Our mail research laboratory wants to show that letters can be sorted automatically by a mark printed on the envelope. We need one working letter-sorting machine, with its own feeder and bins, for demonstrations and measurements.

1. Quantity: one machine this year. No repeat order is planned.
2. Mail: standard business envelopes from 165 × 92 mm to 241 × 105 mm, up to 5 mm thick and 60 g each.
3. Every letter carries a luminescent code mark on its face, 75 to 90 mm from one long edge. An operator loads a stack by hand, all letters the same way round.
4. Rate: at least 2,800 letters an hour.
5. Sorting: at least four destinations and a reject bin now. The code itself must have room for at least 7,000 destinations.
6. A letter that has been given its destination must keep it through a power cut, without being read again.
7. Space: no more than 3.8 m long, 2.0 m wide and 2.7 m high, standing on a level floor.
8. Mass: no more than 500 kg, because of the floor.
9. Supply: one 115 V, 60 Hz outlet rated at 15 A.
10. Surroundings: a heated room with much paper dust. No oil may reach the mail.
11. Duty: about two hours a day, attended by trained staff.
12. An emergency stop must cut every drive.
13. Visitors must be able to watch letters being fed and dropped into the bins.
14. Cost: aim for 30,000 US dollars in made and bought parts. There is no budget for tooling that serves only this machine.

---

**What the numbers ask for**

Twelve binary digits give 4,096 codes and thirteen give 8,192, so 7,000 destinations need thirteen. The rate is one letter every 1.3 s. The power-cut rule matters most: a letter's destination must not depend on a live count of where it is.

**Where the destination is kept**

A central register could hold every code and follow the carriers by counting. Even if its memory outlasts a power cut, it loses count when someone moves the chain by hand. I put the memory beside each letter: a shaft with thirteen sliding wheels, each in one of two positions 5 mm apart.

A wheel is 6.8 mm long over its hub. With 5 mm of throw it needs 11.8 mm, so the pitch is 12 mm.

**A loop of hanging carts**

Letters fall from the feeder into the upper run and from the lower run into bins. Eleven carts hold twelve 45 mm compartments each, 132 in all.

A flat loop would also work, but a 550 mm cart with its code shafts is about 508 mm wide. The inner ends of neighbouring carts would collide unless the turns had a radius of about 2.5 m, against 2.0 m of width allowed. A vertical loop avoids that. Carts fixed to the chain would turn over, so each hangs from one cross rod.

The 40-tooth sprockets have a pitch radius of 324 mm. When one cart's end comes under the next, it has turned about 60° and dropped 324 × (1 − cos 60°) = 162 mm. A cart is 153 mm deep, which leaves 9 mm; bevelled top corners add to that. In the head turn the open doors hang about 36 mm lower, so a cart's last door can brush the next cart and must give way; this is to be tested, and if it jams, a second door closer must go before that turn.

The runs are 952 mm apart. A second sprocket below the first would cut into it, since the centres are 304.8 mm apart and the tip radius is 338 mm. Curved shoes turn the chains there.

**Keeping the carts true**

The chain is C2082HP: its large rollers run on rails, and its hollow pins take 8 mm rods. A loaded cart is about 5.7 kg (estimate). On a bare rod it would sag about 5 mm, more than the 4 mm by which a code shaft drops. A 12.7 mm stainless tube between the chains carries the bending and cuts the sag to about 1 mm. Along most of both runs, two grooved acetal rollers on a 3 mm bar hold each cart level and in its lanes.

**Reading the wheels without electricity**

Under the lower run lie 26 aluminium strips, two for each wheel. A strip is cut away at the bins whose code matches that wheel position. Only when all thirteen wheels meet gaps does the shaft drop.

A latch that simply opened when the shaft was down would also open everywhere off the track. So the yoke has two pallets. Hanging free, it holds the door on the first. The entry ramp lifts it and passes the door to the second, and the next drop lets go. The second pallet slopes 35°, so a heavy letter helps the yoke down. The track's end drops every shaft, which empties the rest into the reject bin.

Strips and spacers are 3 mm thick. If each strip were 0.1 mm out, 26 would add up to 2.6 mm, and a wheel may stray only 2.5 mm. The spacers are therefore faced to suit the actual sheet.

The yoke turns on a 10 mm bronze bush with 0.03 mm of play. Over the 173 mm overhang this lets the shaft's tip sag 0.5 mm.

**Writing the code**

A fixed comb first pushes all wheels to 0, and a leaf spring shuts the doors. The letter then falls 346 mm from the gate in 0.27 s, while the cart moves 12 mm within an opening of 44 mm, or 38 mm beside the tube. The letter may hang anywhere in the 26 mm chute and the cart moves 3 mm as it enters, so about 9 mm is left for the gate's timing.

Just past the chute, solenoids raise slanted blades that push the chosen wheels across. The conveyor does the pushing; a solenoid lifts only 0.23 N and gives 1 N. The coils are 19 mm across and can't stand at 12 mm pitch, so they are staggered in three rows, one compartment apart.

**Feeding one letter a second**

Cords advance a leaning stack. Two 20 mm suction cups swing the first letter 210° over the channel wall and drop it on a belt. At 600° a second the arm needs at least 0.35 s each way. At 90 mbar the cups hold at most 2 × 314 mm² × 0.009 N/mm² = 5.7 N, against 0.6 N of letter weight and 0.7 N of outward pull in the swing. The belt moves at 0.66 m/s, so letters are 660 mm apart.

Weight loads the arm with 0.09 N m and its motor gives 0.65. The gate's spring holds it shut with 0.09 N m, against 0.03 N m of load, and its solenoid opens it with 0.15 N m.

**Drive**

I estimate 80 N m at the head shaft, still to be measured. The 370 W motor gives 2.05 N m × 60 × 0.58 through the worm, then × 2 × 0.96 through the chain: 137 N m at 1,725 rpm. Feeding needs only 160 rpm, where a worm loses more; the torque left there has to be worked out. A clutch in the gearbox slips at 65 N m, which is 125 N m at the head shaft. The head shaft is 25 mm C45 in flanged ball bearings. The tail bearings slide 10 mm to tension the conveyor chains, and the drive base slides 10 mm for the drive chain.

**Materials and processes for a single machine**

The cost aim rules out dies and moulds. Most sheet parts are laser-cut aluminium 5052, bent where needed. Most rails and bars are sawn and drilled 6061 stock. Posts are steel channel and the conveyor sprockets are laser-cut 8 mm steel.

In steel, the end plates would weigh 103 kg instead of 35, and the long rails 51 kg instead of 17. That 100 kg would use up the whole mass allowance.

The 1,716 wheels are the real cost question. A mould is tooling for one machine, and turning can't make their spring tongues. They are sintered from nylon powder, mostly as rows of thirteen joined by thin ties that are snipped after fitting. They run dry.

**Cables and hose**

Cables run inside the posts' channels and along the rails. The vacuum hose arches over the table and hangs down to the blower low in the frame. A board on top switches the solenoids and relays.

**Assembly and service**

The rear side is bolted up first. Cross members, drive, bins, code track, conveyor and setter follow, and then the front side closes the frame. The carts are best hung once the bearings carry the chains, inching these round. Bearings, drive chain, channel, table, pick-off and electrics go on last. Worn wheels push off a shaft's free end. A cart's rod draws out between the guides beside the right post.

**Check against the brief**

1. One machine: met, with no special tooling.
2. Mail: the sizes fit, as 241 × 5 mm passes the 302 × 26 mm chute and 105 mm lies in the 153 mm bins, and feeding is to be tested. A centred letter longer than 258 mm would hit the hose riser.
3. Mark: met along the letter, but not yet shown in height. Loaded with that edge up, the band runs 75 to 90 mm above the belt. The smaller window begins at 72.5 mm, so the belt may sag only 2.5 mm between pulleys 1 m apart; its sag has to be worked out, or a support put under it. The front of the longest letter lands 120.5 mm past the table's middle, or 129 mm if it lies as far off centre as the hose riser allows. The smaller window begins 133 mm past the middle and the larger one lies beyond it, so the whole letter passes both. If they were 120 mm further back, the smaller window would never see a mark in the front 52 mm of that letter.
4. Rate: 12 letters per 609.6 mm at 45 mm/s is 3,190 an hour while the conveyor runs. Emptying the bins will stop it, once they have their door, and may take 7 minutes of each hour; to be tested.
5. Sorting: met in number, with four bins, a reject bin and 8,192 codes. Whether every shaft drops reliably at its bin is to be tested.
6. Power cut: met once a letter has passed the setter, as a tongue holds each wheel in its groove with 0.8 N. Up to three letters inside it may be half coded, and others may have been read but still be in the channel. For these the driver board saves each code, and how far it has been set, in a ferroelectric memory that outlasts the cut, and carries on from there. This works only if nobody moves the chain meanwhile. Whether a blade can finish a half-pushed wheel is to be tested; a letter whose wheels stay half pushed may go to a wrong bin, so this is still missed for letters inside the setter. A second set of blades further on, and an absolute encoder to notice a moved chain, have to be worked out.
7. Space: the machine alone fits, at about 3.45 × 1.75 × 2.41 m; whether the loading platform fits beside it is still open.
8. Mass: about 400 kg by estimate, without the panels and the loading platform; to be weighed with them.
9. Supply: 9 + 3 + 2.8 = 14.8 A at full load leaves only 0.2 A of the 15 A, so this isn't shown. The inverter's current limit must be set lower, and starting currents are to be tested.
10. Dust and oil: to be tested. Wheels and cart rollers run dry, but chains and bushes hold oil, and the yoke bushes pass over the bins. All bushes, also those of the table rollers, must become dry plastic ones, and the chains need drip trays.
11. Duty: to be tested. While feeding, the motor turns at only about 160 rpm, where its own fan cools little; if it runs hot, it needs a separately driven one.
12. Stop: met. Any of the three buttons cuts motor, blower and 24 V supply, and the brake falls in.
13. View: met at the clear channel guard and at the bins, whose door must be clear too. The end plates hide both turns.
14. Cost: not costed; all parts must be priced before release. Laser-cut sheet, sawn stock and printed wheel rows serve it.

Weak spots: the carts run unguarded. Clear polycarbonate panels must close off the carts on every side, with a door at the bins that stops the conveyor when opened; they add to the 400 kg. Their openings for the chute, hose and cables, and the door's switch, have to be worked out. Two of the stop buttons are at the rear, out of the feeder's reach, so the third, in series with them, is on the front of the feed table. The table is 2.05 m up, so loading needs a step. This must be a fixed platform with handrails, and its place within the 3.8 × 2.0 m has to be worked out. Carts swing freely in the turns, where clearance is small, so full speed needs a trial.

I haven't yet put the panels and the platform into the model that follows. Both hold up its release, because people could be hurt without them.

design.py (build123d, millimetres) builds the pieces and their assembly, and ends with product, the parts list, where each made piece names the folder of its shop programs. Its other words: bodies: what moves as one, the first standing still; joins: how the copies of a body hold; joints: a tree, each at 0 in the pose drawn; couples: gears, screws, belts and cables; followers: pushed along until they touch; cables: drawn only; order: each copy with the way it comes from, and how far; show: about six seconds of the product at work; bends: pressed aside as the other moves; limbs: a latch, tab or flap that bends as part of its piece; yearly: how many are made in a year; spec: the ratings, loads, sizes and flows of such a product; drives: what moves each axis; tools: tool points with their payload. Part 1 of 4:

FILE: design.py
"""Code-wheel letter sorter, laboratory model. X runs along the cart path, Y across it from the front plates, Z up."""
import math
from collections import defaultdict
from contextlib import contextmanager

from build123d import *


X, Y, Z = Vector(1, 0, 0), Vector(0, 1, 0), Vector(0, 0, 1)
UP, DOWN = (Align.CENTER, Align.CENTER, Align.MIN), (Align.CENTER, Align.CENTER, Align.MAX)
CORNER = (Align.MIN, Align.MIN, Align.MIN)


def span(ends):
    return ends[1] - ends[0]


# ---- Frame
WIDTH = 790  # between the webs of the front and rear posts
ANGLE, LIGHT_ANGLE, HEAVY_ANGLE, WALL = 38, 25, 50, 3
GAUGE, LIGHT_GAUGE = 21, 15  # bolt line from an angle's heel
POST_X, POST_Z = (-1217, 63), (50, 1930)
POST_W, POST_D, POST_T, POST_BOLT = 76, 38, 5, 18
FOOT_BLOCK_H, FOOT_D = 20, 40
LEFT_POST_IN, LEFT_POST_OUT = POST_X[0] + POST_W / 2, POST_X[0] - POST_W / 2
RIGHT_POST_IN, RIGHT_POST_OUT = POST_X[1] - POST_W / 2, POST_X[1] + POST_W / 2
END_X, PLATE_Z, PLATE_T = (-2640, 805), (530, 1795), 3
NOTCH_X, NOTCH_Z, EDGE_STRIP_W = -1730, 850, 76  # the left plates are cut away beside the posts
BOTTOM_Z, BIN_RAIL_Z, MID_Z, SETTER_RAIL_Z, TOP_Z = 62, 603, 890, 1538, 1900  # heels of the long rails
UPRIGHT_X, UPRIGHT_Z = (-1529, -964, -186, 419), (66, 599)
FLOOR_BAR_Z, BIN_BAR_Z, BEARER_Z, END_BAR_Z = 120, 175, 587, 989  # tops of the cross bars
FLOOR_BAR_OUT = 44  # the left floor bar stands out in front to take the strut
BAR_INSET = 17  # the low cross bars end clear of the nuts in the uprights
STRAP_X = (-1585, -470, -25)
TABLE_ARM_X, TABLE_BEAM_X, CHANNEL_BEAM_X = -1504, -1160, -719  # middles of the square tubes on the top rails
RAILS = {  # from x, to x, height of the heel, way of the upright leg
    "Front bottom rail": (UPRIGHT_X[0], UPRIGHT_X[3], BOTTOM_Z, 1), "Rear bottom rail": (UPRIGHT_X[0], UPRIGHT_X[3], BOTTOM_Z, 1),
    "Front bin rail": (*END_X, BIN_RAIL_Z, -1), "Rear bin rail": (*END_X, BIN_RAIL_Z, -1),
    "Front middle rail": (NOTCH_X - EDGE_STRIP_W, LEFT_POST_IN, NOTCH_Z, -1), "Rear middle rail": (NOTCH_X - EDGE_STRIP_W, RIGHT_POST_OUT, MID_Z - WALL, -1),
    "Front setter rail": (*END_X, SETTER_RAIL_Z, -1), "Rear setter rail": (*END_X, SETTER_RAIL_Z, -1),
    "Front plate rail": (END_X[0], 200, PLATE_Z[1], -1), "Rear plate rail": (*END_X, PLATE_Z[1], -1),
    "Front top rail": (TABLE_ARM_X - ANGLE / 2, RIGHT_POST_OUT, TOP_Z, -1), "Rear top rail": (LEFT_POST_OUT, RIGHT_POST_OUT, TOP_Z, -1),
}
LEFT_PLATE_BOLTS, RIGHT_PLATE_BOLTS, NOTCH_BOLT = (-2570, -2170), (125, 740), -1285
END_RAIL_X, END_BRACE = (545, 763), ((630, 1155), (770, 1015))
CLIP_X, CLIP_W, CLIP_DROP, CLIP_REACH = 480, 40, 140, 70

# ---- Conveyor: chain C2082HP to ANSI B29.100, hollow pins
PITCH, TEETH, RUN_LINKS, DROP_LINKS, CART_LINKS = 50.8, 40, 40, 6, 12
LINKS = TEETH + 2 * (RUN_LINKS + DROP_LINKS)
CARTS = LINKS // CART_LINKS
PITCH_R = PITCH / 2 / math.sin(math.pi / TEETH)
TAIL_X, SHAFT_Z = 150, 1360
HEAD_X, TURN_Z = TAIL_X - RUN_LINKS * PITCH, SHAFT_Z - DROP_LINKS * PITCH
UPPER_Z, LOWER_Z = SHAFT_Z + PITCH_R, TURN_Z - PITCH_R
CHAIN_Y, ROLLER_D, ROLLER_W, LINK_H, LINK_T, PIN_D, PIN_BORE, PIN_L = 70, 28.58, 15.75, 23, 3.2, 11.3, 8.1, 32
SPROCKET_T, SPROCKET_TIP_R, SEAT_R, SEAT_ANGLE = 8, 338, 14.5, 65
LIGHTENING_D, LIGHTENING_R, LIGHTENING_N, LIGHTENING_AT = 190, 185, 5, 198
SHAFT_D, SHAFT_CHAMFER, HEAD_SHAFT_Y, TAIL_SHAFT_Y = 25, 1, (-45, 880), (-75, 835)
KEY_W, KEY_H, KEY_L, KEY_SEAT, KEYWAY_TOP = 8, 7, 25, 4, 15.8  # DIN 6885
HUB_D, HUB_L, HUB_FLANGE_D, HUB_FLANGE_T, HUB_SPIGOT_D, HUB_SPIGOT_L, HUB_BOLT_R = 50, 30, 100, 8, 45, 7, 38
HUB_Y = CHAIN_Y + SPROCKET_T / 2
KEY_Y, KEY_TOP = HUB_Y + 16, SHAFT_D / 2 - KEY_SEAT + KEY_H
BEARING_W, BEARING_BOLTS, BEARING_T, BEARING_H, BEARING_RING_D = 95, 70, 14, 35.8, 33.7  # UCF205
DOUBLER_X, DOUBLER_H, DOUBLER_T, SHAFT_HOLE, TAKE_UP = (RIGHT_POST_IN - TAIL_X, 70), 120, 10, 40, 10
TRACK_Y, TRACK_WALL, TRACK_SHORT, BRACKET_X = 34, 4, 150, -990  # the upper tracks end short of the sprockets
GUIDE_Y, GUIDE_T, INNER_GUIDE_R, OUTER_GUIDE_R = 47, 6, (277, 307.3), (340.2, 380)
GUIDE_BOLTS = (80, 15, -15, -80)  # degrees round a turn
SPACER_D, SPACER_WALL, SLEEVE_D, PILLAR_D = 16, 4.5, 12, 20
SHOE_SPACER, SHOE_R, SHOE_ANGLE = CHAIN_Y - GUIDE_Y - 1.5 * GUIDE_T, 309.3, 88
UPPER_LEVEL_X, LOWER_LEVEL_X, LOWER_HANGER_X = (-1600, -190), (-1900, 200), -1800
UPPER_BAR_X, LOWER_BAR_X, BAR_H, BAR_RAMP = (-1790, UPPER_LEVEL_X[1]), (300, LOWER_LEVEL_X[0]), 58, 100  # from the end that the carts meet
FIRST_CART = 22  # links from the top of the tail sprockets to cart 1
IN_TURNS, CART_TILT = (1, 3, 7, 8), {3: 9, 8: 18}  # the carts in or near the turns that are left free to swing on their rods

# ---- Cart, about its rod
POCKETS, POCKET, CART_Y, CART_Z, CART_L, SIDE_T = 12, 45, (300, 630), (-102, 50), 550, 3
CART_MID, CART_INSIDE = sum(CART_Y) / 2, CART_Y[1] - CART_Y[0] - 2 * SIDE_T
DIVIDER_X = [(k - POCKETS / 2) * POCKET for k in range(POCKETS + 1)]
LEAF_T, DIVIDER_BOTTOM, TAB_W, TAB_L, TAB_HOLE = 0.8, -103, 3, 2.7, 3.2
TAB_Z, LOW_TAB_Z, CENTRE_TAB_Z, CENTRE_GAP = 35, -80, 16, 6.6
END_FLANGE_W, END_FLANGE_Z, END_RIVET_X, END_RIVET_Z = 15, (-65, 40), 262, (30, -50)
CART_BEVEL = (11, 18)  # lets the corners of two carts pass by 15 in the turns
STOP_PIN_D, STOP_PIN_Z, TIGHT, SLIP = 3, -90, 0.04, 0.03  # holes are reamed so much under or over size
ROD_D, ROD_Y, CLIP_D, CLIP_T = 8, 44, 6, 0.7  # DIN 6799 size 6
ROD_L, RUNNING = WIDTH - 2 * ROD_Y, 0.1
ROD_GROOVE = (1.8, 1.8 + CLIP_T + 0.05)  # from each end of the rod
TUBE_D, TUBE_WALL, TUBE_Y = 12.7, 2.1, CHAIN_Y + PIN_L / 2 + 0.4
BLOCK_L, BLOCK_H, BLOCK_T, BLOCK_RIVET_X = 75, 22, 10, 25
GUIDE_ROLLER_D, GUIDE_ROLLER_W, GUIDE_ROLLER_Y = 28.4, 7, 46.7
CART_ROLLER_D, CART_ROLLER_W, CART_ROLLER_X, CART_ROLLER_Z = 32, 18, 202.5, -60  # hold the cart level and in its lanes on the runs
GROOVE_D, GROOVE_W, FLARE_D, FLARE_W = 20, 3.3, 24, 14
GUIDE_BAR_Y = CART_Y[1] + RUNNING + CART_ROLLER_W / 2
LEVEL_Y = GUIDE_BAR_Y + WALL / 2
HINGE_X, HINGE_Z, TRUNNION_W = 42.8, -97.05, 2.5  # from the pocket's left divider
DOOR_L, DOOR_T, FINGER_X, FINGER_W, FINGER_L, DOOR_PLAY = 41.8, 1.5, -33.8, 3, 7, 0.3
DOOR_TOP = HINGE_Z + DOOR_T / 2
FINGER_NOTCH_X, FINGER_NOTCH_Z = (7.5, 15), -95
YOKE_X, YOKE_Z, YOKE_T, YOKE_ARM = 10.4, -77, 3, (22, -31)
YOKE_FOOT, YOKE_BOSS, YOKE_THROAT = -29, 5, (-6.5, 3.5, -16)
FIRST_PALLET, SECOND_PALLET = (-0.3, -20.8), (-2.3, -25.3)  # tips, about the yoke's pivot
PALLET_SLOPE = 35  # of the second pallet, on which the door's weight helps the yoke to drop
STUD_D, STUD_SHANK_D, KNOB_D, KNOB_H, STUD_PLAY, STUD_TAIL = 6, 4, 13, 8, 0.3, (6, 1.5)
BUSH_D, BUSH_L, BUSH_OVER, BUSH_PROUD, BUSH_WALL = 10, 10, 0.03, 0.5, 3  # ISO 2795; it carries the overhanging code shaft, and keeps the yoke off the cart
BUSH_Y = CART_Y[0] - STUD_PLAY / 2
YOKE_STUD = (STUD_D - SLIP, BUSH_L + STUD_PLAY, KNOB_D, KNOB_H, 2.5)  # neck, its length, head, its height, its bevel
ROLLER_STUD = (STUD_D, CART_ROLLER_W + 2 * RUNNING, 10, 2, 0.5)
CODE_SHAFT_D, CODE_SHAFT_Y, CODE_SHAFT_L = 4.76, 121.5, 177.8
BITS, BIT_PITCH, BIT_THROW, BIT_Y = 13, 12, 5, 130
WHEEL_D, WHEEL_T, WHEEL_L, WHEEL_HUB_D, WHEEL_BORE, TIE = 19, 3, 6.8, 7, 5.1, 0.8
TONGUE_ROOT, TONGUE_W, TONGUE_T, SLIT, DETENT_DEPTH, DETENT_W = 0.8, 2.6, 0.7, 0.6, 0.5, 2
TONGUE_R, TONGUE_LIFT = WHEEL_BORE / 2 + RUNNING, 6
DETENTS = [[BIT_Y - CODE_SHAFT_Y + bit * BIT_PITCH + throw + WHEEL_L - edge for edge in (DETENT_W, 0)] for bit in range(BITS) for throw in (0, BIT_THROW)]
SPOKES, SPOKE_WINDOW = 6, ((5, 2.3), (7.4, 3.7), (8.2, 1.2))
WHEEL_DROP = 4

# ---- Code track and bins
BIN_X, BIN_PITCH, BINS, BIN_Y, BIN_T, TRAY_X = -220, 155, 5, (210, 660), 1.5, (-1000, 130)
BIN_LIP, BIN_FRONT, BIN_BACK, BIN_FLANGE = 30, 130, 300, 22
BIN_CODES = (4, 1, 2, 3)  # in the order in which the carts pass; the fifth bin takes the rejects
STRIP_X, STRIP_T, STRIP_Y = (-1000, -150), BIT_PITCH / 4, BIT_Y - 0.5  # a wheel may stray 2.5 from its lane
TRACK_TOP = round(LOWER_Z + YOKE_Z + YOKE_ARM[1] - WHEEL_D / 2 + WHEEL_DROP)
GAP_DEPTH, GAP_L, GAP_RAMP, ENTRY_X, EXIT_X = 6, 30, 20, -226, -885
GAP_X = [BIN_X - 52 - k * BIN_PITCH for k in range(len(BIN_CODES))]  # where each gap begins
TIE_X, TIE_Z, TIE_ROD_L, STAY_X, STAY_W = (-940, -650, -205), BEARER_Z + 14, 175, (-560, -466), 25
YOKE_R = math.hypot(*YOKE_ARM)
YOKE_LIFT = math.degrees(math.asin((TRACK_TOP + WHEEL_D / 2 - LOWER_Z - YOKE_Z) / YOKE_R) - math.asin(YOKE_ARM[1] / YOKE_R))
DOOR_COCKED, DOOR_OPEN = 5.2, 110  # degrees by which a door has sunk on the second pallet, and at most
SET_POCKET = (4, 3)  # cart and pocket that take the letter from the gate, and pass the setter
# Codes on the shafts of cart 11 and on one shaft that is about to be set. The other shafts stand at code 0,
# and each of their rows of wheels is drawn as it is fitted, before the ties between its wheels are snipped
CODES = {**dict(zip(((11, k) for k in range(POCKETS)), (3, 3, 5461, 3, 2730, 2, 4, 4, 1, 2, 3, 1))), SET_POCKET: 0}
WORKING_POCKETS = [(11, k) for k in range(6, 11)]

# ---- Wheel setter, under the upper run
SETTER_BEARER_X, SETTER_Z = (-1112, -790, -500), SETTER_RAIL_Z - WALL
DECK_X, DECK_Y, DECK_T = (-1150, SETTER_BEARER_X[2]), (100, 325), 2
COIL_PLATE_X, COIL_PLATE_T, COIL_DROP = (-750, -540), 6, 45  # one bay on from the comb, under the chute, so that each shaft is coded after its letter is read
BLADE_X, BLADE_W, BLADE_T, BLADE_SLANT, BLADE_TOP, BLADE_STROKE = (-640, -595, -550), 21, 1, 18, 1563, 6
COIL_D, COIL_L, COIL_NOSE, PLUNGER_D, PLUNGER_OUT, PLUNGER_EYE = 19, 38, 10, 6, 28, 23
COIL_Z = SETTER_Z - COIL_DROP - COIL_PLATE_T
SOCKET_AT, YOKE_EYE_X = Vector(COIL_PLATE_X[0] + 18, sum(DECK_Y) / 2, COIL_Z), -878
COMB_X, COMB_L, COMB_Y, COMB_H, COMB_RIB_H, COMB_RIB_T, COMB_LANE = -1116, 20, (130, 288), 32, 6, 1.2, (10, 3.8)
CLOSER_X, CLOSER_Y, CLOSER_W, CLOSER_T, CLOSER_R, CLOSER_PRESS, CLOSER_FREE = -1012, CART_MID, 40, 0.8, 5, 0.4, 2.5

# ---- Letter channel
WALL_X, WALL_T, WALL_Y, WALL_Z = -670, 5, (-745, 650), (1903, 2120)
CHANNEL_W, GUARD_T, GUARD_Y, GUARD_Z, GUARD_R = 26, 3, (-770, 240), (1905, 2015), 70
GUARD_X = WALL_X + CHANNEL_W
CHANNEL_BEAM_Y, FASCIA_X, FASCIA_H = -780, -630, 78
BEAM_Z, BEAM_FACE = TOP_Z + ANGLE / 2, CHANNEL_BEAM_X + ANGLE / 2
PULLEY_Y, PULLEY_D, BELT_W, BELT_T = (-725, 283), 30, 25.4, 1.5
WALL_BOLT_Y = (PULLEY_Y[0], -420, -60, 150)
CHUTE_Y, CHUTE_Z, CHEEK_T, CHEEK_TOP, CHUTE_FRONT_Y, CHUTE_FRONT_TOP = (305, 627), 1765, 10, (1934, 1990), 242, 1945
GATE_Z, GATE_W, GATE_T, GATE_GAP, GATE_OPEN, GATE_BOLTS = 1927, 32, 12, 1.3, 80, 50
GATE_X, HOLLOW_X, HOLLOW = GUARD_X - GATE_GAP - GATE_W + GATE_T / 2, 12, (260, 22, 10)
GATE_EYE_Y = 410  # where the shortest letter lies too, when it has coasted off the belt
GATE_L, CLEAT_L, PANE_Y, PANE_Z = span(CHUTE_Y) - 2 * CHEEK_T - 1, 40, CHUTE_Y[0], GUARD_Z[0]
MOTOR_SHAFT_D, SENSOR_L = 8, 45
MOTOR_HOLES = ((-35, -15), (-35, 15), (13, -15), (13, 15))  # of the small worm gear motors
WINDOWS = ((-148, 10, 2000, 2045), (-212, -156, 2008, 2035))  # past the front of the longest letter as it lands on the belt
READER_Y, READER_Z, READER_D = (-225, 23), (1990, 2112), 30
LETTER = (241, 105, 1.5)
GATE_LETTER = Vector(WALL_X + 10, CHUTE_Y[1] - CHEEK_T - 1 - LETTER[0] / 2, GATE_Z + GATE_T / 2)
BELT_LETTER = Vector(GATE_LETTER.X, -505, BEAM_Z + PULLEY_D / 2 + BELT_T)

# ---- Feed table and pick-off
TABLE_X, TABLE_Y, TABLE_Z, TABLE_T, SKIRT_X = (-2092, -813), (-540, -150), 2050, 2, -1920
TABLE_MID, TABLE_FLANGE, TABLE_RIM = sum(TABLE_Y) / 2, 28, 7
FENCE_X, FENCE_Z = (-2015, -900), 2158
TABLE_ARM_Y, TABLE_BEAM_Y = -614, -560
ROLL_X, ROLL_Z, ROLL_D, ROLL_GROOVE_D, CORD_D, CORDS, CORD_PITCH = (-2072, -833), 2034, 36, 32.2, 5, 6, 58
CORD_Y = [(k - (CORDS - 1) / 2) * CORD_PITCH for k in range(CORDS)]
CORD_GROOVES = [(y - CORD_D / 2 - 0.5, y + CORD_D / 2 + 0.5) for y in CORD_Y]
ROLL_L = TABLE_Y[1] - TABLE_Y[0] - 2 * WALL - 5
STRUT_FOOT, STRUT_HEAD, STRUT_SPLICE, STRUT_LAP, STRUT_OVER = (-32, FLOOR_BAR_Z - GAUGE), (-600, BEAM_Z), 690, 130, 95
STRUT_L = round(math.dist(STRUT_FOOT, STRUT_HEAD))
CLAMP_Y, CLAMP_THROAT = -520, 100
HEAD_BAR_X, HEAD_BAR_Y, HEAD_BAR_Z, BRACE_Y, BRACE_W, BRACE_T, HEAD_TIE_Y = -782, (-775, -100), 2118, (-756, -125), 38, 3, (-640, -500)
ARM_X, ARM_Z, ARM_R, STACK_LEAN, ARM_Y, STEM_Y = -757, 2158, 103, 30, (-700, -170), 45
REACH = (-X).rotate(Axis.Y, -STACK_LEAN)  # from the pick-off shaft to the face of the stack
ARM_D, ARM_WALL, STEM_D, STEM_WALL, STEM_ROOT, CUP_D, CUP_H = 16, 4.5, 8, 2, 3, 20, 21
SWIVEL_Y, SWIVEL_W, SWIVEL_H = -202, 40, 85
RISER_X, RISER_Z, RISER_D, RISER_WALL, RISER_R, RISER_SEAT = -890, 2255, 28, 2, 56, 9
RISER_LEGS = (ARM_X - SWIVEL_W / 2 + RISER_SEAT - RISER_X, RISER_Z - ARM_Z)
HOSE_D, HOSE_BORE, HOSE_RIB_D, HOSE_R, HOSE_ARCH, HOSE_HEADING, HOSE_CUFF = 38, 27, 46, (130, 900), 150, 164, 25
HOSE_AT = Pos(RISER_X, SWIVEL_Y, RISER_Z) * Rot(0, 0, HOSE_HEADING)
HEAD_TIE_L = WALL_X - WALL_T - HEAD_BAR_X - WALL
ARM_SWING, FLAG_L, FLAG_R = 180 + STACK_LEAN, 30, 28
LEDGE_DROP, STACK_EYE_Z = 0.5, 2078
STACK_LETTERS, STACK_PITCH, STACK_Z = 16, 24, ROLL_Z + ROLL_GROOVE_D / 2 + CORD_D
STACK_X, STACK_FEED = ARM_X + (ARM_R - (STACK_Z - ARM_Z) * REACH.Z) / REACH.X, 28

# ---- Drive, low in the frame at the left rear
BASE_X, BASE_Y, BASE_T = (UPRIGHT_X[0] - ANGLE - TAKE_UP, UPRIGHT_X[1] - TAKE_UP), (430, 784), 6
BASE_Z = FLOOR_BAR_Z + BASE_T
WORM_RATIO, WORM_CENTRES, REDUCER_H, REDUCER_Y, REDUCER_FLANGE = 60, 50, 72, 712, 80
DRIVE_PITCH, DRIVE_ROLLER, DRIVE_INSIDE, DRIVE_WIDTH, DRIVE_TEETH, DRIVE_LINKS, DRIVE_Y = 12.7, 8.51, 7.75, 14.5, (19, 38), 228, 845  # 08B-1
DRIVE_R = [DRIVE_PITCH / 2 / math.sin(math.pi / n) for n in DRIVE_TEETH]
DRIVE_FREE = DRIVE_LINKS - sum(DRIVE_TEETH) / 2
DRIVE_SPAN = DRIVE_PITCH / 4 * (DRIVE_FREE + math.sqrt(DRIVE_FREE ** 2 - 2 * ((DRIVE_TEETH[1] - DRIVE_TEETH[0]) / math.pi) ** 2))
REDUCER_Z = BASE_Z + REDUCER_H
REDUCER_X = HEAD_X + math.sqrt(DRIVE_SPAN ** 2 - (SHAFT_Z - REDUCER_Z) ** 2)
DRIVE_KEY_Y, DRIVE_WAY = DRIVE_Y + 11, Vector(HEAD_X - REDUCER_X, 0, SHAFT_Z - REDUCER_Z).normalized()
TAIL_KEYS = (KEY_Y, WIDTH - KEY_Y)
HEAD_KEYS = (*TAIL_KEYS, DRIVE_KEY_Y)
CHAIN_GUARD_X, CHAIN_GUARD_W, CHAIN_GUARD_Y, CHAIN_GUARD_POSTS = (-55, round(DRIVE_SPAN) + 95), 190, (825, 885), (540, 1120)  # along the chain
PUMP_AT, PUMP_INLET, PUMP_TOP, STOPS_AT = (-1330, 510), (-115, -125, 105), 185, ((-2450, 1300), (660, 1330))
FEED_STOP_AT = (-1240, 1985)  # on the front of the feed table, for whoever loads it
STARTER_AT, STARTER, GLAND_X, GLAND_H, EARTH_AT = (-1355, 725), (150, 180, 130), (-52, -26, 0, 26, 52), 18, (-1475, 825)

# ---- Electrics on top
SHELF_X, SHELF_T = (-270, RIGHT_POST_IN), 5
SHELF_Z = TOP_Z + SHELF_T
BOX_AT, BOX, BOX_T, LID_H, HANDLE_L = (-160, 600), (200, 320, 205), 1, 20, 110
UNIT, UNIT_HOLES, UNIT_STEP, TERMINAL_PITCH = (159, 97, 30), (117, 77), 17, 9.5  # enclosed supply of 150 W
TERMINAL_X, BOX_EARTH = (UNIT[0] - UNIT_STEP) / 2, Vector(70, BOX[1] / 2, 80)
CHASSIS_AT, CHASSIS, CHASSIS_T = (-110, 195), (180, 300), 1.5
BOARD, BOARD_HOLES, BOARD_SPACERS = (130, 200, 1.6), (116, 186), (8, 30)
BOARD_PLUGS = {"supply": (0, 78), "setter": (54, 26), "gate": (54, -14), "valve": (54, -28), "relays": (54, -56),
               "rod switch": (-56, 38), "yoke switch": (-56, 20), "letter sensor": (-56, 2), "reader": (-56, -20),
               "arm home": (-56, -42), "arm over": (-56, -59), "stack sensor": (-56, -76)}
CHASSIS_H, GROMMET_X, GROMMET_Z, LID_PLAY = sum(BOARD_SPACERS) + BOARD[2], 30, 50, 0.2
GANTRY_Y, GANTRY_POST_Y, GANTRY_Z = (-145, 785), (60, 450, 735), 2150
PANEL_Z, PANEL_T, RELAY_PITCH = (1948, 2112), 2, (85, 78)

SPACERS = {  # sawn from tube: length, and diameter and wall where these differ
    "Track spacer": (TRACK_Y,), "Guide spacer": (GUIDE_Y,), "Shoe spacer": (SHOE_SPACER,), "Stay spacer": (BIN_RAIL_Z - BEARER_Z - WALL,),
    "Setter pillar": (COIL_DROP,), "Wall spacer": (WALL_X - WALL_T - BEAM_FACE,), "Guard spacer": (CHANNEL_W,), "Head tie": (HEAD_TIE_L,),
    "Chain guard post": (CHAIN_GUARD_Y[1] - WIDTH - PLATE_T,), "Crush sleeve": (ANGLE - WALL, SLEEVE_D, 2.5),
    "Board spacer": (BOARD_SPACERS[0], 6, 1.3), "Cover spacer": (BOARD_SPACERS[1], 6, 1.3),
}

COARSE = {3: 0.5, 4: 0.7, 5: 0.8, 6: 1, 8: 1.25, 10: 1.5}
FINE = 1  # pitch on sensors and solenoids
CLEAR = {3: 3.4, 4: 4.5, 5: 5.5, 6: 7, 8: 9, 10: 12}
HEXAGON = {3: (5.5, 2, 2.4), 4: (7, 2.8, 3.2), 6: (10, 4, 5.2), 8: (13, 5.3, 6.8), 10: (16, 6.4, 8.4)}  # across flats, head, nut
BUTTON = {3: (5.7, 1.65, 2), 4: (7.6, 2.2, 2.5), 6: (10.5, 3.3, 4)}  # head across, high, key
LOCK_NUT, SUNK_HEAD = {6: 7, 8: 9.2, 10: 11.4}, 2.24  # heights; a countersunk head across, in diameters
WASHER = {4: (4.3, 12, 1), 6: (6.4, 18, 1.6)}  # ISO 7093: bore, outside, thickness
CAP = {3: (5.5, 2.5), 6: (10, 5)}  # head across, key
BEND_R = {0.8: 0.8, 1: 1, 1.5: 1.5, 2: 2, 3: 4}  # inside radius for each thickness of sheet
EDGE_BREAK = {0.8: 0.25, 1.5: 0.3, 6: 0.4}  # on the cut edges of pieces too large to tumble, from each thickness on
LENGTHS = (6, 8, 10, 12, 16, 20, 25, 30, 40, 50, 55, 60, 65, 70, 80, 90, 110, 120)


# ======== Layout: where each copy lies, what it moves with, how it goes in, and the holes that its fasteners need ========

COPIES, PLACE, HOLES, BODIES, JOINS, STANDARD = defaultdict(list), {}, defaultdict(dict), defaultdict(list), [], {}
STEPS, CLOSING, MOVING, POCKET_PARTS, LANES, SLOTS, LEVELS = [[]], [], ["frame"], {}, {}, defaultdict(list), []


def facing(origin, z_dir, x_dir=None):
    return Plane(origin=origin, x_dir=x_dir, z_dir=z_dir).location


def heel(start, end, first_leg, second_leg):
    """The place of an angle bar whose heel runs from start to end."""
    along = first_leg.cross(second_leg)
    return facing(start if (Vector(end) - Vector(start)).dot(along) > 0 else end, along, first_leg)


def put_all(piece, places, way=Z, travel=60, joined=False, **how):
    """Copies that go in at one step, from the given way; joined: with those of the step before."""
    names = [f"{piece}-{len(COPIES[piece]) + k + 1}" for k in range(len(places))]
    COPIES[piece] += places
    PLACE.update(zip(names, places))
    BODIES[MOVING[-1]] += names
    if joined:
        STEPS[-1][-1]["put"] += names
    else:
        STEPS[-1].append({"put": list(names), **(how or ({"from": list(way), "travel": travel} if STEPS[-1] else {}))})
    return names


def put(piece, place, way=Z, travel=60, **how):
    return put_all(piece, [place], way, travel, **how)[0]


@contextmanager
def group(name, way=Z, travel=60):
    """What is built aside and goes in as one."""
    STEPS.append([])
    yield
    steps = STEPS.pop()
    STEPS[-1] += [{"group": name, "steps": steps}, {"put": [f"@{name}"], **({"from": list(way), "travel": travel} if STEPS[-1] else {})}]


@contextmanager
def closing(waits=True):
    """Steps that wait until the front side of the frame has been put on."""
    STEPS.append(CLOSING if waits else STEPS[-1])
    yield
    STEPS.pop()


@contextmanager
def body(name):
    MOVING.append(name)
    yield
    MOVING.pop()


def hole(copy, point, way, d, depth, kind="plain", blind=False):
    """Notes a plain, sunk, reamed, tapped or fine-tapped hole in the piece's own coordinates."""
    inward = PLACE[copy].inverse()
    start, end = ((inward * Pos(Vector(point) + way * s)).position for s in (0, depth))
    at, along, middle = (tuple(round(v, digits) + 0.0 for v in p) for p, digits in ((start, 3), ((end - start) / depth, 6), ((start + end) / 2, 1)))
    HOLES[copy.rpartition("-")[0]].setdefault((middle, d), {"at": at, "along": along, "d": d, "depth": depth, "kind": kind, "blind": blind})


def slots(copy, points, way, depth, run):
    """Draws bolt holes out along the run, for taking up a chain."""
    SLOTS[copy.rpartition("-")[0]] += [(PLACE[copy].inverse() * facing(Vector(p) + run * TAKE_UP / 2, way, run), depth) for p in points]


def standard(name, designation):
    STANDARD[name] = {"bought": designation}
    return name


def sleeves(copy, points, way):
    """Crush sleeves go in through one wall of a square tube, and stand on the other."""
    for point in points:
        hole(copy, point, way, SLEEVE_D + RUNNING, WALL)
        hole(copy, Vector(point) + way * (ANGLE - WALL), way, CLEAR[6], WALL)
    put_all("Crush sleeve", [facing(p, way) for p in points], -way, ANGLE)


def pierce(points, way, stack, d):
    """Holes through a stack of (copy, thickness); a copy of None has its bore already. Gives the grip."""
    grip = 0
    for copy, thickness in stack:
        if copy and thickness == ANGLE:
            sleeves(copy, *(([Vector(p) + way * (grip + ANGLE) for p in points], -way) if grip else (points, way)))
        elif copy:
            for point in points:
                hole(copy, Vector(point) + way * grip, way, d, thickness)
        grip += thickness
    return grip


def way_in(way, travel, aside):
    """Straight in, or, in a corner of the frame, by way of a step aside."""
    return {"way": way, "travel": travel} if aside is None else {"path": [list(way * (travel + ANGLE + 7)), list(aside)]}


def nuts(size, points, way, aside=None, lock=False):
    kind, norm = ("Lock nut", "ISO7040") if lock else ("Nut", "ISO4032")
    for point in points:
        put(standard(f"{kind} M{size}", f"{norm} M{size}"), facing(point, way), **way_in(way, 16, aside))


def screws(size, length, points, way, hexagon=False, aside=None):
    kind, norm = ("Bolt", "ISO4017") if hexagon else ("Cap screw", "ISO4762") if length > 14 * size else ("Screw", "ISO7380")
    for point in points:
        put(standard(f"{kind} M{size}x{length}", f"{norm} M{size}x{length}"), facing(point, -way), **way_in(-way, length + 2, aside))


def bolt(size, points, way, *stack, hexagon=False, aside=None, lock=False):
    """Screws with their heads at the points, driven along way through the stack, and their nuts."""
    grip = pierce(points, way, stack, CLEAR[size])
    screws(size, min(n for n in LENGTHS if n >= grip + (LOCK_NUT[size] if lock else HEXAGON[size][2]) + COARSE[size]), points, way, hexagon, aside)
    nuts(size, [Vector(p) + way * grip for p in points], way, aside, lock)


def screw(size, points, way, *stack, into, deep, blind=True, short=0, hexagon=False, aside=None):
    """Screws through the stack into threads of the given depth in one copy, or in a copy each."""
    grip = pierce(points, way, stack, CLEAR[size])
    for k, point in enumerate(points):
        hole(into if isinstance(into, str) else into[k], Vector(point) + way * grip, way, size, deep, "tapped", blind)
    screws(size, max(n for n in LENGTHS if n <= grip + deep - short - 1.5 * COARSE[size] * blind), points, way, hexagon, aside)


def set_screw(size, copy, tip, way, wall, length=None, tapped=True):
    """A set screw through a hub's wall, with its tip on a shaft, flat or key; it goes in with thread lock."""
    length = length or (size + 1 if size < 6 else size)
    if tapped:
        hole(copy, Vector(tip) - way * wall, way, size, wall + size / 2, "tapped")
    return put(standard(f"Set screw M{size}x{length}", f"ISO4026 M{size}x{length}"), facing(Vector(tip) - way * length, -way), -way, wall + 2)


def sensor(piece, copy, face, way, wall, out, nut_in_front=False):
    """A sensor screwed through a wall from behind, with its nose so far out of the face, and its lock nut."""
    hole(copy, face, -way, 8, wall, "fine")
    put(piece, facing(face + way * out, way), -way, abs(out) + wall + 2)
    seat, side = (face, way) if nut_in_front else (face - way * wall, -way)
    put("Sensor nut", facing(seat, side), side, 6 if nut_in_front else SENSOR_L + 6 - out - wall)


def washers(size, points, way):
    """Wide washers spread the screws' load on acrylic. Gives the screws' seats."""
    put_all(f"Washer M{size}", [facing(p, way) for p in points], way, 10)
    return [Vector(p) + way * WASHER[size][2] for p in points]


def rivet(points, way, *stack):
    grip = round(pierce(points, way, stack, 3.1), 1)
    put_all(standard(f"Rivet 3x{grip:g}", f"RIVET 3x{grip:g}"), [facing(p, -way) for p in points], -way, grip + 4)


def spacers(piece, points, way):
    return put_all(piece, [facing(p, way) for p in points], way, 20)


def chain_point(links):
    """The middle of the chain, so many links on from the top of the tail sprockets, and the way outward there."""
    links %= LINKS
    turns = ((TAIL_X, SHAFT_Z, DROP_LINKS), (TAIL_X, TURN_Z, RUN_LINKS), (HEAD_X, TURN_Z, DROP_LINKS), (HEAD_X, SHAFT_Z, RUN_LINKS))
    for k, (x, z, straight) in enumerate(turns):
        if links <= TEETH / 4 + straight:
            outward = Z.rotate(Axis.Y, 90 * k + 360 * min(links / TEETH, 0.25))
            return Vector(x, 0, z) + outward * PITCH_R + Y.cross(outward) * PITCH * max(links - TEETH / 4, 0), outward
        links -= TEETH / 4 + straight


def cart_link(cart):
    return FIRST_CART - (cart - 1) * CART_LINKS


def lane_gaps(bit, value):
    """The bins at which the lane for this value of a bit is cut away."""
    return tuple(k + 1 for k, code in enumerate(BIN_CODES) if code >> bit & 1 == value)


def strip_name(gaps):
    return "Code strip " + ("".join(map(str, gaps)) or "plain")


def blade_place(bit, z):
    return Pos(BLADE_X[bit % len(BLADE_X)], BIT_Y + bit * BIT_PITCH + 1.2, z) * Rot(0, 0, BLADE_SLANT)


def build_side(side):
    """One side of the frame: posts, rails, plates, tracks and turn guides."""
    front = side == "Front"
    inward = Y if front else -Y
    at = lambda x, depth, z: Vector(x, 0 if front else WIDTH, z) + inward * depth
    post, rail = [], {}
    for hand, x in zip(("Left", "Right"), POST_X):
        with group(f"{side} {hand} post".lower()):
            post.append(put(f"{hand} post", facing(at(x, 0, POST_Z[0]), Z, Z.cross(inward))))
            foot = at(x, -(POST_D + POST_T) / 2, POST_Z[0])
            block = put("Foot block", Pos(foot), -Z, 30)
            JOINS.append([block, post[-1], "weld"])  # fillet weld
            hole(block, foot, Z, 10, FOOT_BLOCK_H, "tapped")
            with group(f"{side} {hand} foot".lower(), -Z, 40):
                put("Levelling foot", Pos(foot.X, foot.Y, 0))
                put(standard("Nut M10", "ISO4032 M10"), facing(foot, -Z), Z, 40)
    for name, (x0, x1, z, leg) in RAILS.items():
        if name.startswith(side):
            copy = put(name, heel(at(x0, 0, z), at(x1, 0, z), inward, Z * leg), inward)
            rail[name.split()[1]] = copy, z + leg * GAUGE
            for upright, x in zip(post, POST_X):
                if x < x1:
                    bolt(6, [at(x + s * POST_BOLT, -POST_T, z + leg * GAUGE) for s in (-1, 1)], inward, (upright, POST_T), (copy, WALL))
    for x, leg in zip(UPRIGHT_X, (1, 1, -1, -1)):
        upright = put("Upright", heel(at(x, WALL, UPRIGHT_Z[0]), at(x, WALL, UPRIGHT_Z[1]), X * leg, inward), inward)
        for copy, z in (rail["bottom"], rail["bin"]) if POST_X[0] < x < POST_X[1] else (rail["bottom"],):
            bolt(6, [at(x + leg * GAUGE, 0, z)], inward, (copy, WALL), (upright, WALL))
    ends = [f"Upright-{len(COPIES['Upright']) + k}" for k in (-3, 0)]
    left = put(f"{side} left plate", Pos(at(HEAD_X, -PLATE_T / 2, SHAFT_Z)), -inward)
    right = put(f"{side} right plate", Pos(at(TAIL_X, -PLATE_T / 2, SHAFT_Z)), -inward)
    edge_x = NOTCH_X - EDGE_STRIP_W / 2
    edge = put("Edge strip", Pos(at(edge_x, -PLATE_T - WALL / 2, NOTCH_Z - ANGLE)), -inward)
    for copy, z in (rail["middle"], rail["setter"], rail["plate"]):
        bolt(6, [at(edge_x, -PLATE_T - WALL, z)], inward, (edge, WALL), (left, PLATE_T), (copy, WALL))
    for plate, xs in ((left, LEFT_PLATE_BOLTS), (right, RIGHT_PLATE_BOLTS)):
        for copy, z in (rail["bin"], rail["setter"], rail["plate"]):
            bolt(6, [at(x, -PLATE_T, z) for x in xs if x < RAILS[copy[:-2]][1]], inward, (plate, PLATE_T), (copy, WALL))
    for copy, z in (rail["bin"], rail["middle"]) if front else (rail["bin"],):
        bolt(6, [at(NOTCH_BOLT, -PLATE_T, z)], inward, (left, PLATE_T), (copy, WALL))
    for plate, upright, x, end, leg in ((left, ends[0], UPRIGHT_X[0], END_X[0], 1), (right, ends[1], UPRIGHT_X[3], END_X[1], -1)):
        bolt(6, [at(x + leg * GAUGE, -PLATE_T, rail["bin"][1])], inward, (plate, PLATE_T), (rail["bin"][0], WALL), (upright, WALL))
        corner = put("Corner angle", heel(at(end, 0, BIN_RAIL_Z + 10), at(end, 0, END_BAR_Z), X * leg, inward), inward)
        bolt(6, [at(end + leg * GAUGE, -PLATE_T, z) for z in (BIN_RAIL_Z + 70, END_BAR_Z - 60)], inward, (plate, PLATE_T), (corner, WALL))

    # doublers behind the bearings
    for x, stack in ((HEAD_X, (left, PLATE_T)), (TAIL_X, (post[1], POST_T))):
        doubler = put("Bearing doubler", Pos(at(x, DOUBLER_T / 2, SHAFT_Z)), inward)
        spots = [at(x + POST_X[1] - TAIL_X + s * POST_BOLT, -stack[1], SHAFT_Z + t * 40) for s in (-1, 1) for t in (-1, 1)]
        bolt(6, spots, inward, stack, (doubler, DOUBLER_T))

    # straight tracks
    straps = put_all("Track strap", [Pos(at(x, -WALL / 2, SETTER_RAIL_Z - ANGLE)) for x in STRAP_X], -inward)
    for strap, x in zip(straps, STRAP_X):
        for copy, z in (rail["setter"], rail["plate"]):
            bolt(6, [at(x, -WALL, z)], inward, (strap, WALL), (copy, WALL))
    upper = [(POST_X[0], post[0], POST_T), *((x, strap, WALL) for x, strap in zip(STRAP_X, straps))]
    lower = [(LOWER_HANGER_X, left, PLATE_T), *((x, copy, POST_T) for x, copy in zip(POST_X, post))]
    for name, start, z, hangers in (("Upper track", HEAD_X + TRACK_SHORT, UPPER_Z, upper), ("Lower track", HEAD_X, LOWER_Z, lower)):
        z += ANGLE / 2 - TRACK_WALL - ROLLER_D / 2  # the chain's rollers run on the lower flange
        spacers("Track spacer", [at(x, 0, z) for x, _, _ in hangers], inward)
        track = put(name, facing(at(start, TRACK_Y, z), X, inward.cross(X)), inward)
        for x, copy, thickness in hangers:
            bolt(6, [at(x, TRACK_Y + TRACK_WALL, z)], -inward, (track, TRACK_WALL), (None, TRACK_Y), (copy, thickness))
    bracket = put("Track bracket", facing(at(BRACKET_X, TRACK_Y, BIN_RAIL_Z), Z, inward.cross(Z)), -inward)
    bolt(6, [at(BRACKET_X, 15, BIN_RAIL_Z + WALL)], -Z, (bracket, WALL), (rail["bin"][0], WALL), hexagon=True)
    bolt(6, [at(BRACKET_X, TRACK_Y + TRACK_WALL, z)], -inward, (track, TRACK_WALL), (bracket, WALL))

    # the rods' rollers run between two guides round each end; the chain slides on a shoe in the lower turns
    for plate, x, out in ((left, HEAD_X, -1), (right, TAIL_X, 1)):
        spot = lambda radii, a, depth: at(x + out * sum(radii) / 2 * math.cos(math.radians(a)), depth, (SHAFT_Z if a > 0 else TURN_Z) + sum(radii) / 2 * math.sin(math.radians(a)))
        for name, radii, angles in (("Outer turn guide", OUTER_GUIDE_R, GUIDE_BOLTS), ("Inner turn guide", INNER_GUIDE_R, GUIDE_BOLTS[:2])):
            spacers("Guide spacer", [spot(radii, a, 0) for a in GUIDE_BOLTS], inward)
            guide = put(name, facing(at(x, GUIDE_Y + GUIDE_T / 2, SHAFT_Z), Z, X * out), inward)
            stack = (plate, PLATE_T), (None, GUIDE_Y), (guide, GUIDE_T)
            bolt(6, [spot(radii, a, -PLATE_T) for a in angles], inward, *stack)
            if plate == right:  # the tail's guides and shoes move out with its bearings
                slots(plate, [spot(radii, a, -PLATE_T) for a in GUIDE_BOLTS], inward, PLATE_T, X)
        spacers("Shoe spacer", [spot(radii, a, GUIDE_Y + GUIDE_T) for a in GUIDE_BOLTS[2:]], inward)
        shoe = put("Chain shoe", facing(at(x, CHAIN_Y, TURN_Z), Z, X * out), inward)
        bolt(6, [spot(radii, a, -PLATE_T) for a in GUIDE_BOLTS[2:]], inward, *stack, (None, SHOE_SPACER), (shoe, GUIDE_T))

    if front:
        clip = put("Plate clip", Pos(CLIP_X, -PLATE_T, PLATE_Z[1]))
        bolt(4, [at(CLIP_X, -PLATE_T - WALL, PLATE_Z[1] - drop) for drop in (30, CLIP_DROP - 20)], inward, (clip, WALL), (right, PLATE_T))
        return
    for name, xs, run_z, hangers in (("Upper level rail", UPPER_LEVEL_X, UPPER_Z, upper[:3]), ("Lower level rail", LOWER_LEVEL_X, LOWER_Z, lower)):
        z = run_z + CART_ROLLER_Z - GROOVE_D / 2 - BAR_H + ANGLE
        pillars = spacers("Rail pillar", [at(x, 0, z - GAUGE) for x, _, _ in hangers], inward)
        for pillar, (x, copy, thickness) in zip(pillars, hangers):
            screw(6, [at(x, -thickness, z - GAUGE)], inward, (copy, thickness), into=pillar, deep=15)
        LEVELS.append((name, xs, z, pillars))
    stub = put("End rail", heel(*(at(x, 0, END_BAR_Z) for x in END_RAIL_X), inward, -Z), inward)
    bolt(6, [at(x, -PLATE_T, END_BAR_Z - GAUGE) for x in (END_RAIL_X[0] + 25, END_RAIL_X[1] - 25)], inward, (right, PLATE_T), (stub, WALL))
    high, low = (at(x, WALL / 2, z) for x, z in END_BRACE)
    brace = put("End brace", facing((high + low) / 2, low - high, Y), inward)
    bolt(6, [at(x, -PLATE_T, z) for x, z in END_BRACE], inward, (right, PLATE_T), (brace, WALL))
    eye = at(STRAP_X[1] - 150, TRACK_Y, UPPER_Z)  # senses the end of each cart's rod
    sensor("Proximity switch", "Upper track-1", eye + inward * TRACK_WALL, inward, TRACK_WALL, ROD_Y - TRACK_Y - TRACK_WALL - 2)


def build_level_rails():
    """Their bars are slid into the grooves of the carts' rollers."""
    for (name, xs, z, pillars), (entry, end) in zip(LEVELS, (UPPER_BAR_X, LOWER_BAR_X)):
        spot = lambda x: (x, LEVEL_Y - WALL, z - GAUGE)
        with group(name.lower(), X * math.copysign(1, entry - end), span(END_X)):
            level = put(name, heel((xs[0], LEVEL_Y, z), (xs[1], LEVEL_Y, z), Y, -Z))
            bar = put(name.replace("level rail", "guide bar"), Pos(entry, GUIDE_BAR_Y, z - ANGLE), -Y)
        screw(6, [spot(PLACE[pillar].position.X) for pillar in pillars], Y, (bar, WALL), (level, WALL), into=pillars, deep=16, aside=-Z * 100)
        bolt(6, [spot(xs[0] + span(xs) * share) for share in (0.5, 0.65, 0.98)], Y, (bar, WALL), (level, WALL), aside=-Z * 100)


def build_shaft(name, x, ends, way):
    with group(name.lower(), way, 80), body(name.lower()):
        shaft = put(name, facing((x, ends[0], SHAFT_Z), Y, Z))
        for y, inward in ((0, Y), (WIDTH, -Y)):
            centre = Vector(x, y, SHAFT_Z)
            put("Key", facing(centre + inward * KEY_Y + Z * (SHAFT_D / 2 - KEY_SEAT), Z, Y), Z, 10)
            hub = put("Sprocket hub", facing(centre + inward * HUB_Y, inward, Z), -inward, 220)
            set_screw(6, hub, centre + inward * (KEY_Y + 4) + Z * KEY_TOP, -Z, HUB_D / 2 - KEY_TOP)
            sprocket = put("Conveyor sprocket", Pos(centre + inward * CHAIN_Y), -inward, 200)
            spots = [centre + inward * (HUB_Y - SPROCKET_T) + Z.rotate(Axis.Y, 45 + 90 * k) * HUB_BOLT_R for k in range(4)]
            screw(8, spots, inward, (sprocket, SPROCKET_T), into=hub, deep=HUB_FLANGE_T, blind=False, hexagon=True)


def build_cart(cart):
    pivot, outward = chain_point(cart_link(cart))
    place = Pos(pivot) * Rot(0, -CART_TILT.get(cart, 0), 0)
    at = lambda x, y, z: (place * Pos(x, y, z)).position
    up = at(0, 0, 1) - pivot
    on_track = [outward.Z < -0.999 and EXIT_X < pivot.X + x + YOKE_X + YOKE_ARM[0] < ENTRY_X - GAP_RAMP for x in DIVIDER_X]
    own = lambda part, k: f"{part} {k + 1}" if (cart, k) in WORKING_POCKETS else f"cart {cart}"
    with group(f"cart {cart}", outward, 330), body(f"cart {cart}"):
        rear = put("Cart rear side", place * Pos(0, CART_Y[1] - SIDE_T / 2, 0))
        walls = put_all("Cart end wall", [place * Pos(x, CART_MID, 0) * Rot(0, 0, turn) for x, turn in ((DIVIDER_X[0], 0), (DIVIDER_X[-1], 180))], -Y, 10)
        dividers = put_all("Divider", [place * Pos(x, CART_MID, 0) for x in DIVIDER_X[1:-1] if x], -Y, 10)
        dividers.insert(POCKETS // 2 - 1, put("Centre divider", place * Pos(0, CART_MID, 0), -Y, 10))
        put("Centre strip", place * Pos(0, CART_MID, 0), -Y, 10)
        hinges = [place * Pos(x + HINGE_X, CART_MID, HINGE_Z) for x in DIVIDER_X[:-1]]
        doors = []
        for k, hinge in enumerate(hinges):
            with body(own("door", k)):
                doors.append(put("Door", hinge * Rot(0, -DOOR_COCKED * on_track[k], 0), -Y, 10, joined=k > 0))
        front = put("Cart front side", place * Pos(0, CART_Y[0] + SIDE_T / 2, 0), -Y, 15)
        blocks = []
        for side, y, inward in ((front, CART_Y[0], Y), (rear, CART_Y[1], -Y)):
            for wall, s in zip(walls, (-1, 1)):
                rivet([at(s * END_RIVET_X, y, z) for z in END_RIVET_Z], inward, (side, SIDE_T), (wall, LEAF_T))
            blocks.append(put("Pivot block", place * facing(Y * y - inward * BLOCK_T / 2, X, Z), -inward, 15))
            rivet([at(s * BLOCK_RIVET_X, y, 0) - inward * BLOCK_T for s in (-1, 1)], inward, (blocks[-1], BLOCK_T), (side, SIDE_T))
            pierce([at(0, y, 0) - inward * BLOCK_T], inward, [(blocks[-1], BLOCK_T), (side, SIDE_T)], TUBE_D + 0.2)
        put("Cart tube", facing(pivot + Y * TUBE_Y, Y), -Y, 430)
        for block in blocks:
            set_screw(4, block, PLACE[block].position + up * TUBE_D / 2, -up, (BLOCK_H - TUBE_D) / 2)
        axles = [at(s * CART_ROLLER_X, CART_Y[1], CART_ROLLER_Z) for s in (-1, 1)]
        pierce(axles, -Y, [(rear, SIDE_T)], STUD_SHANK_D + 0.1)
        put_all("Cart roller", [facing(p + Y * RUNNING, Y) for p in axles], Y, 10)
        JOINS.extend([stud, rear, "stake"] for stud in put_all("Roller stud", [facing(p, Y) for p in axles], Y, CART_ROLLER_W + 8))
        stops = [at(x + (LEAF_T - STOP_PIN_D) / 2, CART_Y[0], STOP_PIN_Z) for x in DIVIDER_X[:-1]]
        for stop in stops:
            hole(front, stop, Y, STOP_PIN_D, SIDE_T, "reamed")
        pins = put_all("Yoke stop pin", [facing(p - Y * YOKE_T, Y) for p in stops], -Y, 6)
        JOINS.extend([pin, front, "press"] for pin in pins)
        for k, x in enumerate(DIVIDER_X[:-1]):
            swung = place * Pos(x + YOKE_X, 0, YOKE_Z) * Rot(0, -YOKE_LIFT * on_track[k], 0)
            along = lambda y: swung * facing((YOKE_ARM[0], y, YOKE_ARM[1]), Y, X)
            with group(f"code shaft {cart}.{k + 1}", -Y, 10), body(own("yoke", k)):
                shaft = put("Code shaft", along(CODE_SHAFT_Y))
                wheels = [] if (cart, k) in CODES else [put("Code wheel row", along(BIT_Y), Y, CART_Y[0] - BIT_Y + 1)]
                for bit in range(BITS) if (cart, k) in CODES else ():
                    lane = BIT_Y + bit * BIT_PITCH + BIT_THROW * (CODES[cart, k] >> bit & 1)
                    with body(f"wheel {bit + 1}" if (cart, k) == SET_POCKET else MOVING[-1]):
                        wheels.append(put("Code wheel", along(lane), Y, CART_Y[0] - lane + 1))
                yoke = put("Yoke", swung * Pos(0, BUSH_Y - BUSH_PROUD - YOKE_T / 2, 0), Y, 6)
                bush = put("Yoke bush", swung * facing(Y * BUSH_Y, -Y), -Y, 6)
                JOINS.extend([copy, yoke, "press"] for copy in (shaft, bush))
                if (cart, k) != SET_POCKET:
                    JOINS.extend([wheel, shaft, "snap"] for wheel in wheels)
            POCKET_PARTS[cart, k] = {"yoke": yoke, "shaft": shaft, "door": doors[k], "stop": (dividers + walls[1:])[k], "wheels": wheels}
        pivots = [at(x + YOKE_X, CART_Y[0], YOKE_Z) for x in DIVIDER_X[:-1]]
        pierce(pivots, Y, [(front, SIDE_T)], STUD_SHANK_D + 0.1)
        JOINS.extend([stud, front, "stake"] for stud in put_all("Yoke stud", [facing(p, -Y) for p in pivots], -Y, BUSH_L + 8))
    with body(f"rod {cart}" if cart in IN_TURNS else f"cart {cart}"):
        put("Cart rod", facing(pivot + Y * ROD_Y, Y), -Y, 720)  # in service it is drawn out between the guides beside the right post
        for y, inward in ((0, Y), (WIDTH, -Y)):
            put("Guide roller", facing(pivot + Y * y + inward * GUIDE_ROLLER_Y, inward), -inward, 15)
            put(standard("E-clip", f"DIN6799 {CLIP_D}"), facing(pivot + Y * y + inward * (ROD_Y + ROD_GROOVE[0] + 0.025), inward, X), -X, 12)


def build_conveyor():
    with group("conveyor", -Y, 950):
        put("Conveyor chain", Pos(TAIL_X, 0, SHAFT_Z))
        build_shaft("Head shaft", HEAD_X, HEAD_SHAFT_Y, (X - Z).normalized())
        build_shaft("Tail shaft", TAIL_X, TAIL_SHAFT_Y, (-X - Z).normalized())
        STEPS[-1].append({**STEPS[-1].pop(0), "in_place": "threaded"})
        for cart in range(1, CARTS + 1):
            build_cart(cart)
    for x, z, d in ((0, 0, BUSH_D), (*YOKE_ARM, CODE_SHAFT_D - TIGHT)):
        hole("Yoke-1", (PLACE["Yoke-1"] * Pos(x, -YOKE_T / 2, z)).position, Y, d, YOKE_T, "reamed")


def build_bearings():
    for n, (side, y, out) in enumerate((("Rear", WIDTH + PLATE_T, Y), ("Front", -PLATE_T, -Y))):
        for name, x in (("head shaft", HEAD_X), ("tail shaft", TAIL_X)):
            seat = Vector(x, y, SHAFT_Z)
            put("Bearing housing", facing(seat, out, Z), out, 110)
            with body(name):
                ring = put("Bearing inner ring", facing(seat, out, Z), joined=True)
                set_screw(6, ring, seat + out * (BEARING_H - 5) - Z * SHAFT_D / 2, Z, (BEARING_RING_D - SHAFT_D) / 2)
            spots = [seat + out * BEARING_T + Vector(s, 0, t) * BEARING_BOLTS / 2 for s in (-1, 1) for t in (-1, 1)]
            bolt(10, spots, -out, (None, BEARING_T + PLATE_T + DOUBLER_T), hexagon=True, lock=True)
        jack = Vector(RIGHT_POST_OUT - POST_T, y, SHAFT_Z) + out * 9  # take-up screw
        hole(f"Right post-{n + 1}", jack + X * POST_T, -X, 6, POST_T, "tapped")
        screws(6, 20, [(TAIL_X - BEARING_W / 2 - 20, jack.Y, jack.Z)], X, hexagon=True)

def cross_bar(piece, k, top, outside, start=2 * WALL):
    """An angle across the low frame, on the inner or outer face of the k-th pair of uprights."""
    leg = (1, 1, -1, -1)[k] * (-1 if outside else 1)
    x = UPRIGHT_X[k] + (0 if outside else leg * WALL)
    bar = put(piece, heel((x, start, top), (x, WIDTH - BAR_INSET, top), X * leg, -Z), -Y, WIDTH)
    on_uprights(bar, k, x, top, leg)
    return bar


def on_uprights(bar, k, x, top, leg):
    for upright, y in ((k + 1, WIDTH - WALL - GAUGE - 4), (k + 5, WALL + GAUGE + 4)):
        with closing(y < WIDTH / 2):
            bolt(6, [(x + leg * WALL, y, top - GAUGE)], -X * leg, (bar, WALL), (f"Upright-{upright}", WALL), aside=Z * (sum(UPRIGHT_Z) / 2 - top))


def on_rails(copy, thickness, rail, x, z, below=False):
    """Bolts a cross member on, or under, the flat legs of a front and a rear rail."""
    for side, y in (("Front", GAUGE + 3), ("Rear", WIDTH - GAUGE - 3)):
        if RAILS[f"{side} {rail} rail"][0] < x:
            stack = [(copy, thickness), (f"{side} {rail} rail-1", WALL)]
            corner = Y * math.copysign(70, WIDTH / 2 - y) if rail == "bin" else None
            with closing(below and side == "Front"):
                bolt(6, [(x, y, z if below else z + thickness)], -Z, *(stack[::-1] if below else stack), aside=corner)


def hung_bar(piece, rail, x, leg):
    z = RAILS[f"Rear {rail} rail"][2]
    bar = put(piece, heel((x, 2 * WALL, z - WALL), (x, WIDTH - 2 * WALL, z - WALL), X * leg, -Z), -Y, WIDTH)
    on_rails(bar, WALL, rail, x + leg * GAUGE, z, below=True)
    return bar


def build_post_ties():
    bar = put("Middle cross bar", heel((LEFT_POST_IN, -POST_D, MID_Z), (LEFT_POST_IN, WIDTH + POST_D, MID_Z), X, Z), X)
    for n, y in ((1, WIDTH + GAUGE), (2, -GAUGE)):
        bolt(6, [(LEFT_POST_IN + WALL, y, MID_Z + GAUGE)], -X, (bar, WALL), (f"Left post-{n}", POST_T))
    bar = put("Top cross bar", heel((POST_X[1], 0, TOP_Z), (POST_X[1], WIDTH, TOP_Z), -X, Z))
    on_rails(bar, WALL, "top", POST_X[1] - GAUGE, TOP_Z)


def build_cross_members():
    for k, (x, leg) in enumerate(zip(END_X, (1, -1))):
        hung_bar("End bar", "bin", x, leg)
        face = x + leg * WALL
        bar = put("End bar", heel((face, 2 * WALL, END_BAR_Z), (face, WIDTH - 2 * WALL, END_BAR_Z), -Z, X * leg), -Y, WIDTH)
        for corner, y in ((k + 1, WIDTH - GAUGE - 3), (k + 3, GAUGE + 3)):
            with closing(y < WIDTH / 2):
                bolt(6, [(x, y, END_BAR_Z - GAUGE)], X * leg, (f"Corner angle-{corner}", WALL), (bar, WALL), aside=Y * math.copysign(70, WIDTH / 2 - y))
    hung_bar("End bar", "plate", END_X[0], 1)
    cross_bar("Right floor bar", 3, FLOOR_BAR_Z, False, BAR_INSET)
    cross_bar("Left floor bar", 0, FLOOR_BAR_Z, True, -FLOOR_BAR_OUT)
    cross_bar("Drive bar", 1, FLOOR_BAR_Z, True, BAR_INSET)


def build_code_track():
    back = STRIP_Y + (4 * BITS - 1) * STRIP_T
    bearers = (("Left track bearer", 1, -1), ("Right track bearer", 2, 1))
    with group("code track", -Y, WIDTH):
        near = put("Front strip rail", heel(*((x, STRIP_Y, BEARER_Z) for x in STRIP_X), -Y, Z))
        for lane in range(2 * BITS):
            LANES[divmod(lane, 2)] = put(strip_name(lane_gaps(*divmod(lane, 2))), Pos(ENTRY_X, STRIP_Y + (2 * lane + 0.5) * STRIP_T, TRACK_TOP), Y, 10)
            if lane < 2 * BITS - 1:
                put("Lane spacer", facing((STRIP_X[0], STRIP_Y + (2 * lane + 1.5) * STRIP_T, (BEARER_Z + TRACK_TOP - GAP_DEPTH) / 2), X, Z), Y, 10)
        far = put("Rear strip rail", heel(*((x, back, BEARER_Z) for x in STRIP_X), Y, Z), Y)
        starts = [Vector(x, STRIP_Y - WALL, TIE_Z) for x in TIE_X]
        pack = [(copy, STRIP_T) for k, strip in enumerate(LANES.values()) for copy in (f"Lane spacer-{k}", strip)][1:]
        grip = pierce(starts, Y, [(near, WALL), *pack, (far, WALL)], 6.4)
        put_all(standard("Tie rod", f"ROD M6x{TIE_ROD_L}"), [facing(p - Y * (TIE_ROD_L - grip - 7), -Y) for p in starts], -Y, TIE_ROD_L)
        nuts(6, starts, -Y)
        nuts(6, [p + Y * grip for p in starts], Y)
        for name, k, leg in bearers:
            x = UPRIGHT_X[k]
            bearer = put(name, heel((x, BAR_INSET, BEARER_Z), (x, WIDTH - BAR_INSET, BEARER_Z), X * leg, -Z), -Z)
            for rail, y in ((near, STRIP_Y - LIGHT_GAUGE), (far, back + LIGHT_GAUGE)):
                bolt(6, [(x + leg * GAUGE, y, BEARER_Z + WALL)], -Z, (rail, WALL), (bearer, WALL))
    for name, k, leg in bearers:
        on_uprights(f"{name}-1", k, UPRIGHT_X[k], BEARER_Z, leg)


def build_track_stays():
    put_all("Stay spacer", [Pos(x, STRIP_Y - LIGHT_GAUGE, BEARER_Z + WALL) for x in STAY_X], Z, 20)
    for x in STAY_X:
        stay = put("Track stay", facing((x, 0, BIN_RAIL_Z + WALL / 2), Y, X), -Y, 130)
        bolt(6, [(x, GAUGE, BIN_RAIL_Z + WALL)], -Z, (stay, WALL), ("Front bin rail-1", WALL), aside=-Y * 50)
        bolt(6, [(x, STRIP_Y - LIGHT_GAUGE, BIN_RAIL_Z + WALL)], -Z, (stay, WALL), (None, BIN_RAIL_Z - BEARER_Z - WALL), ("Front strip rail-1", WALL))
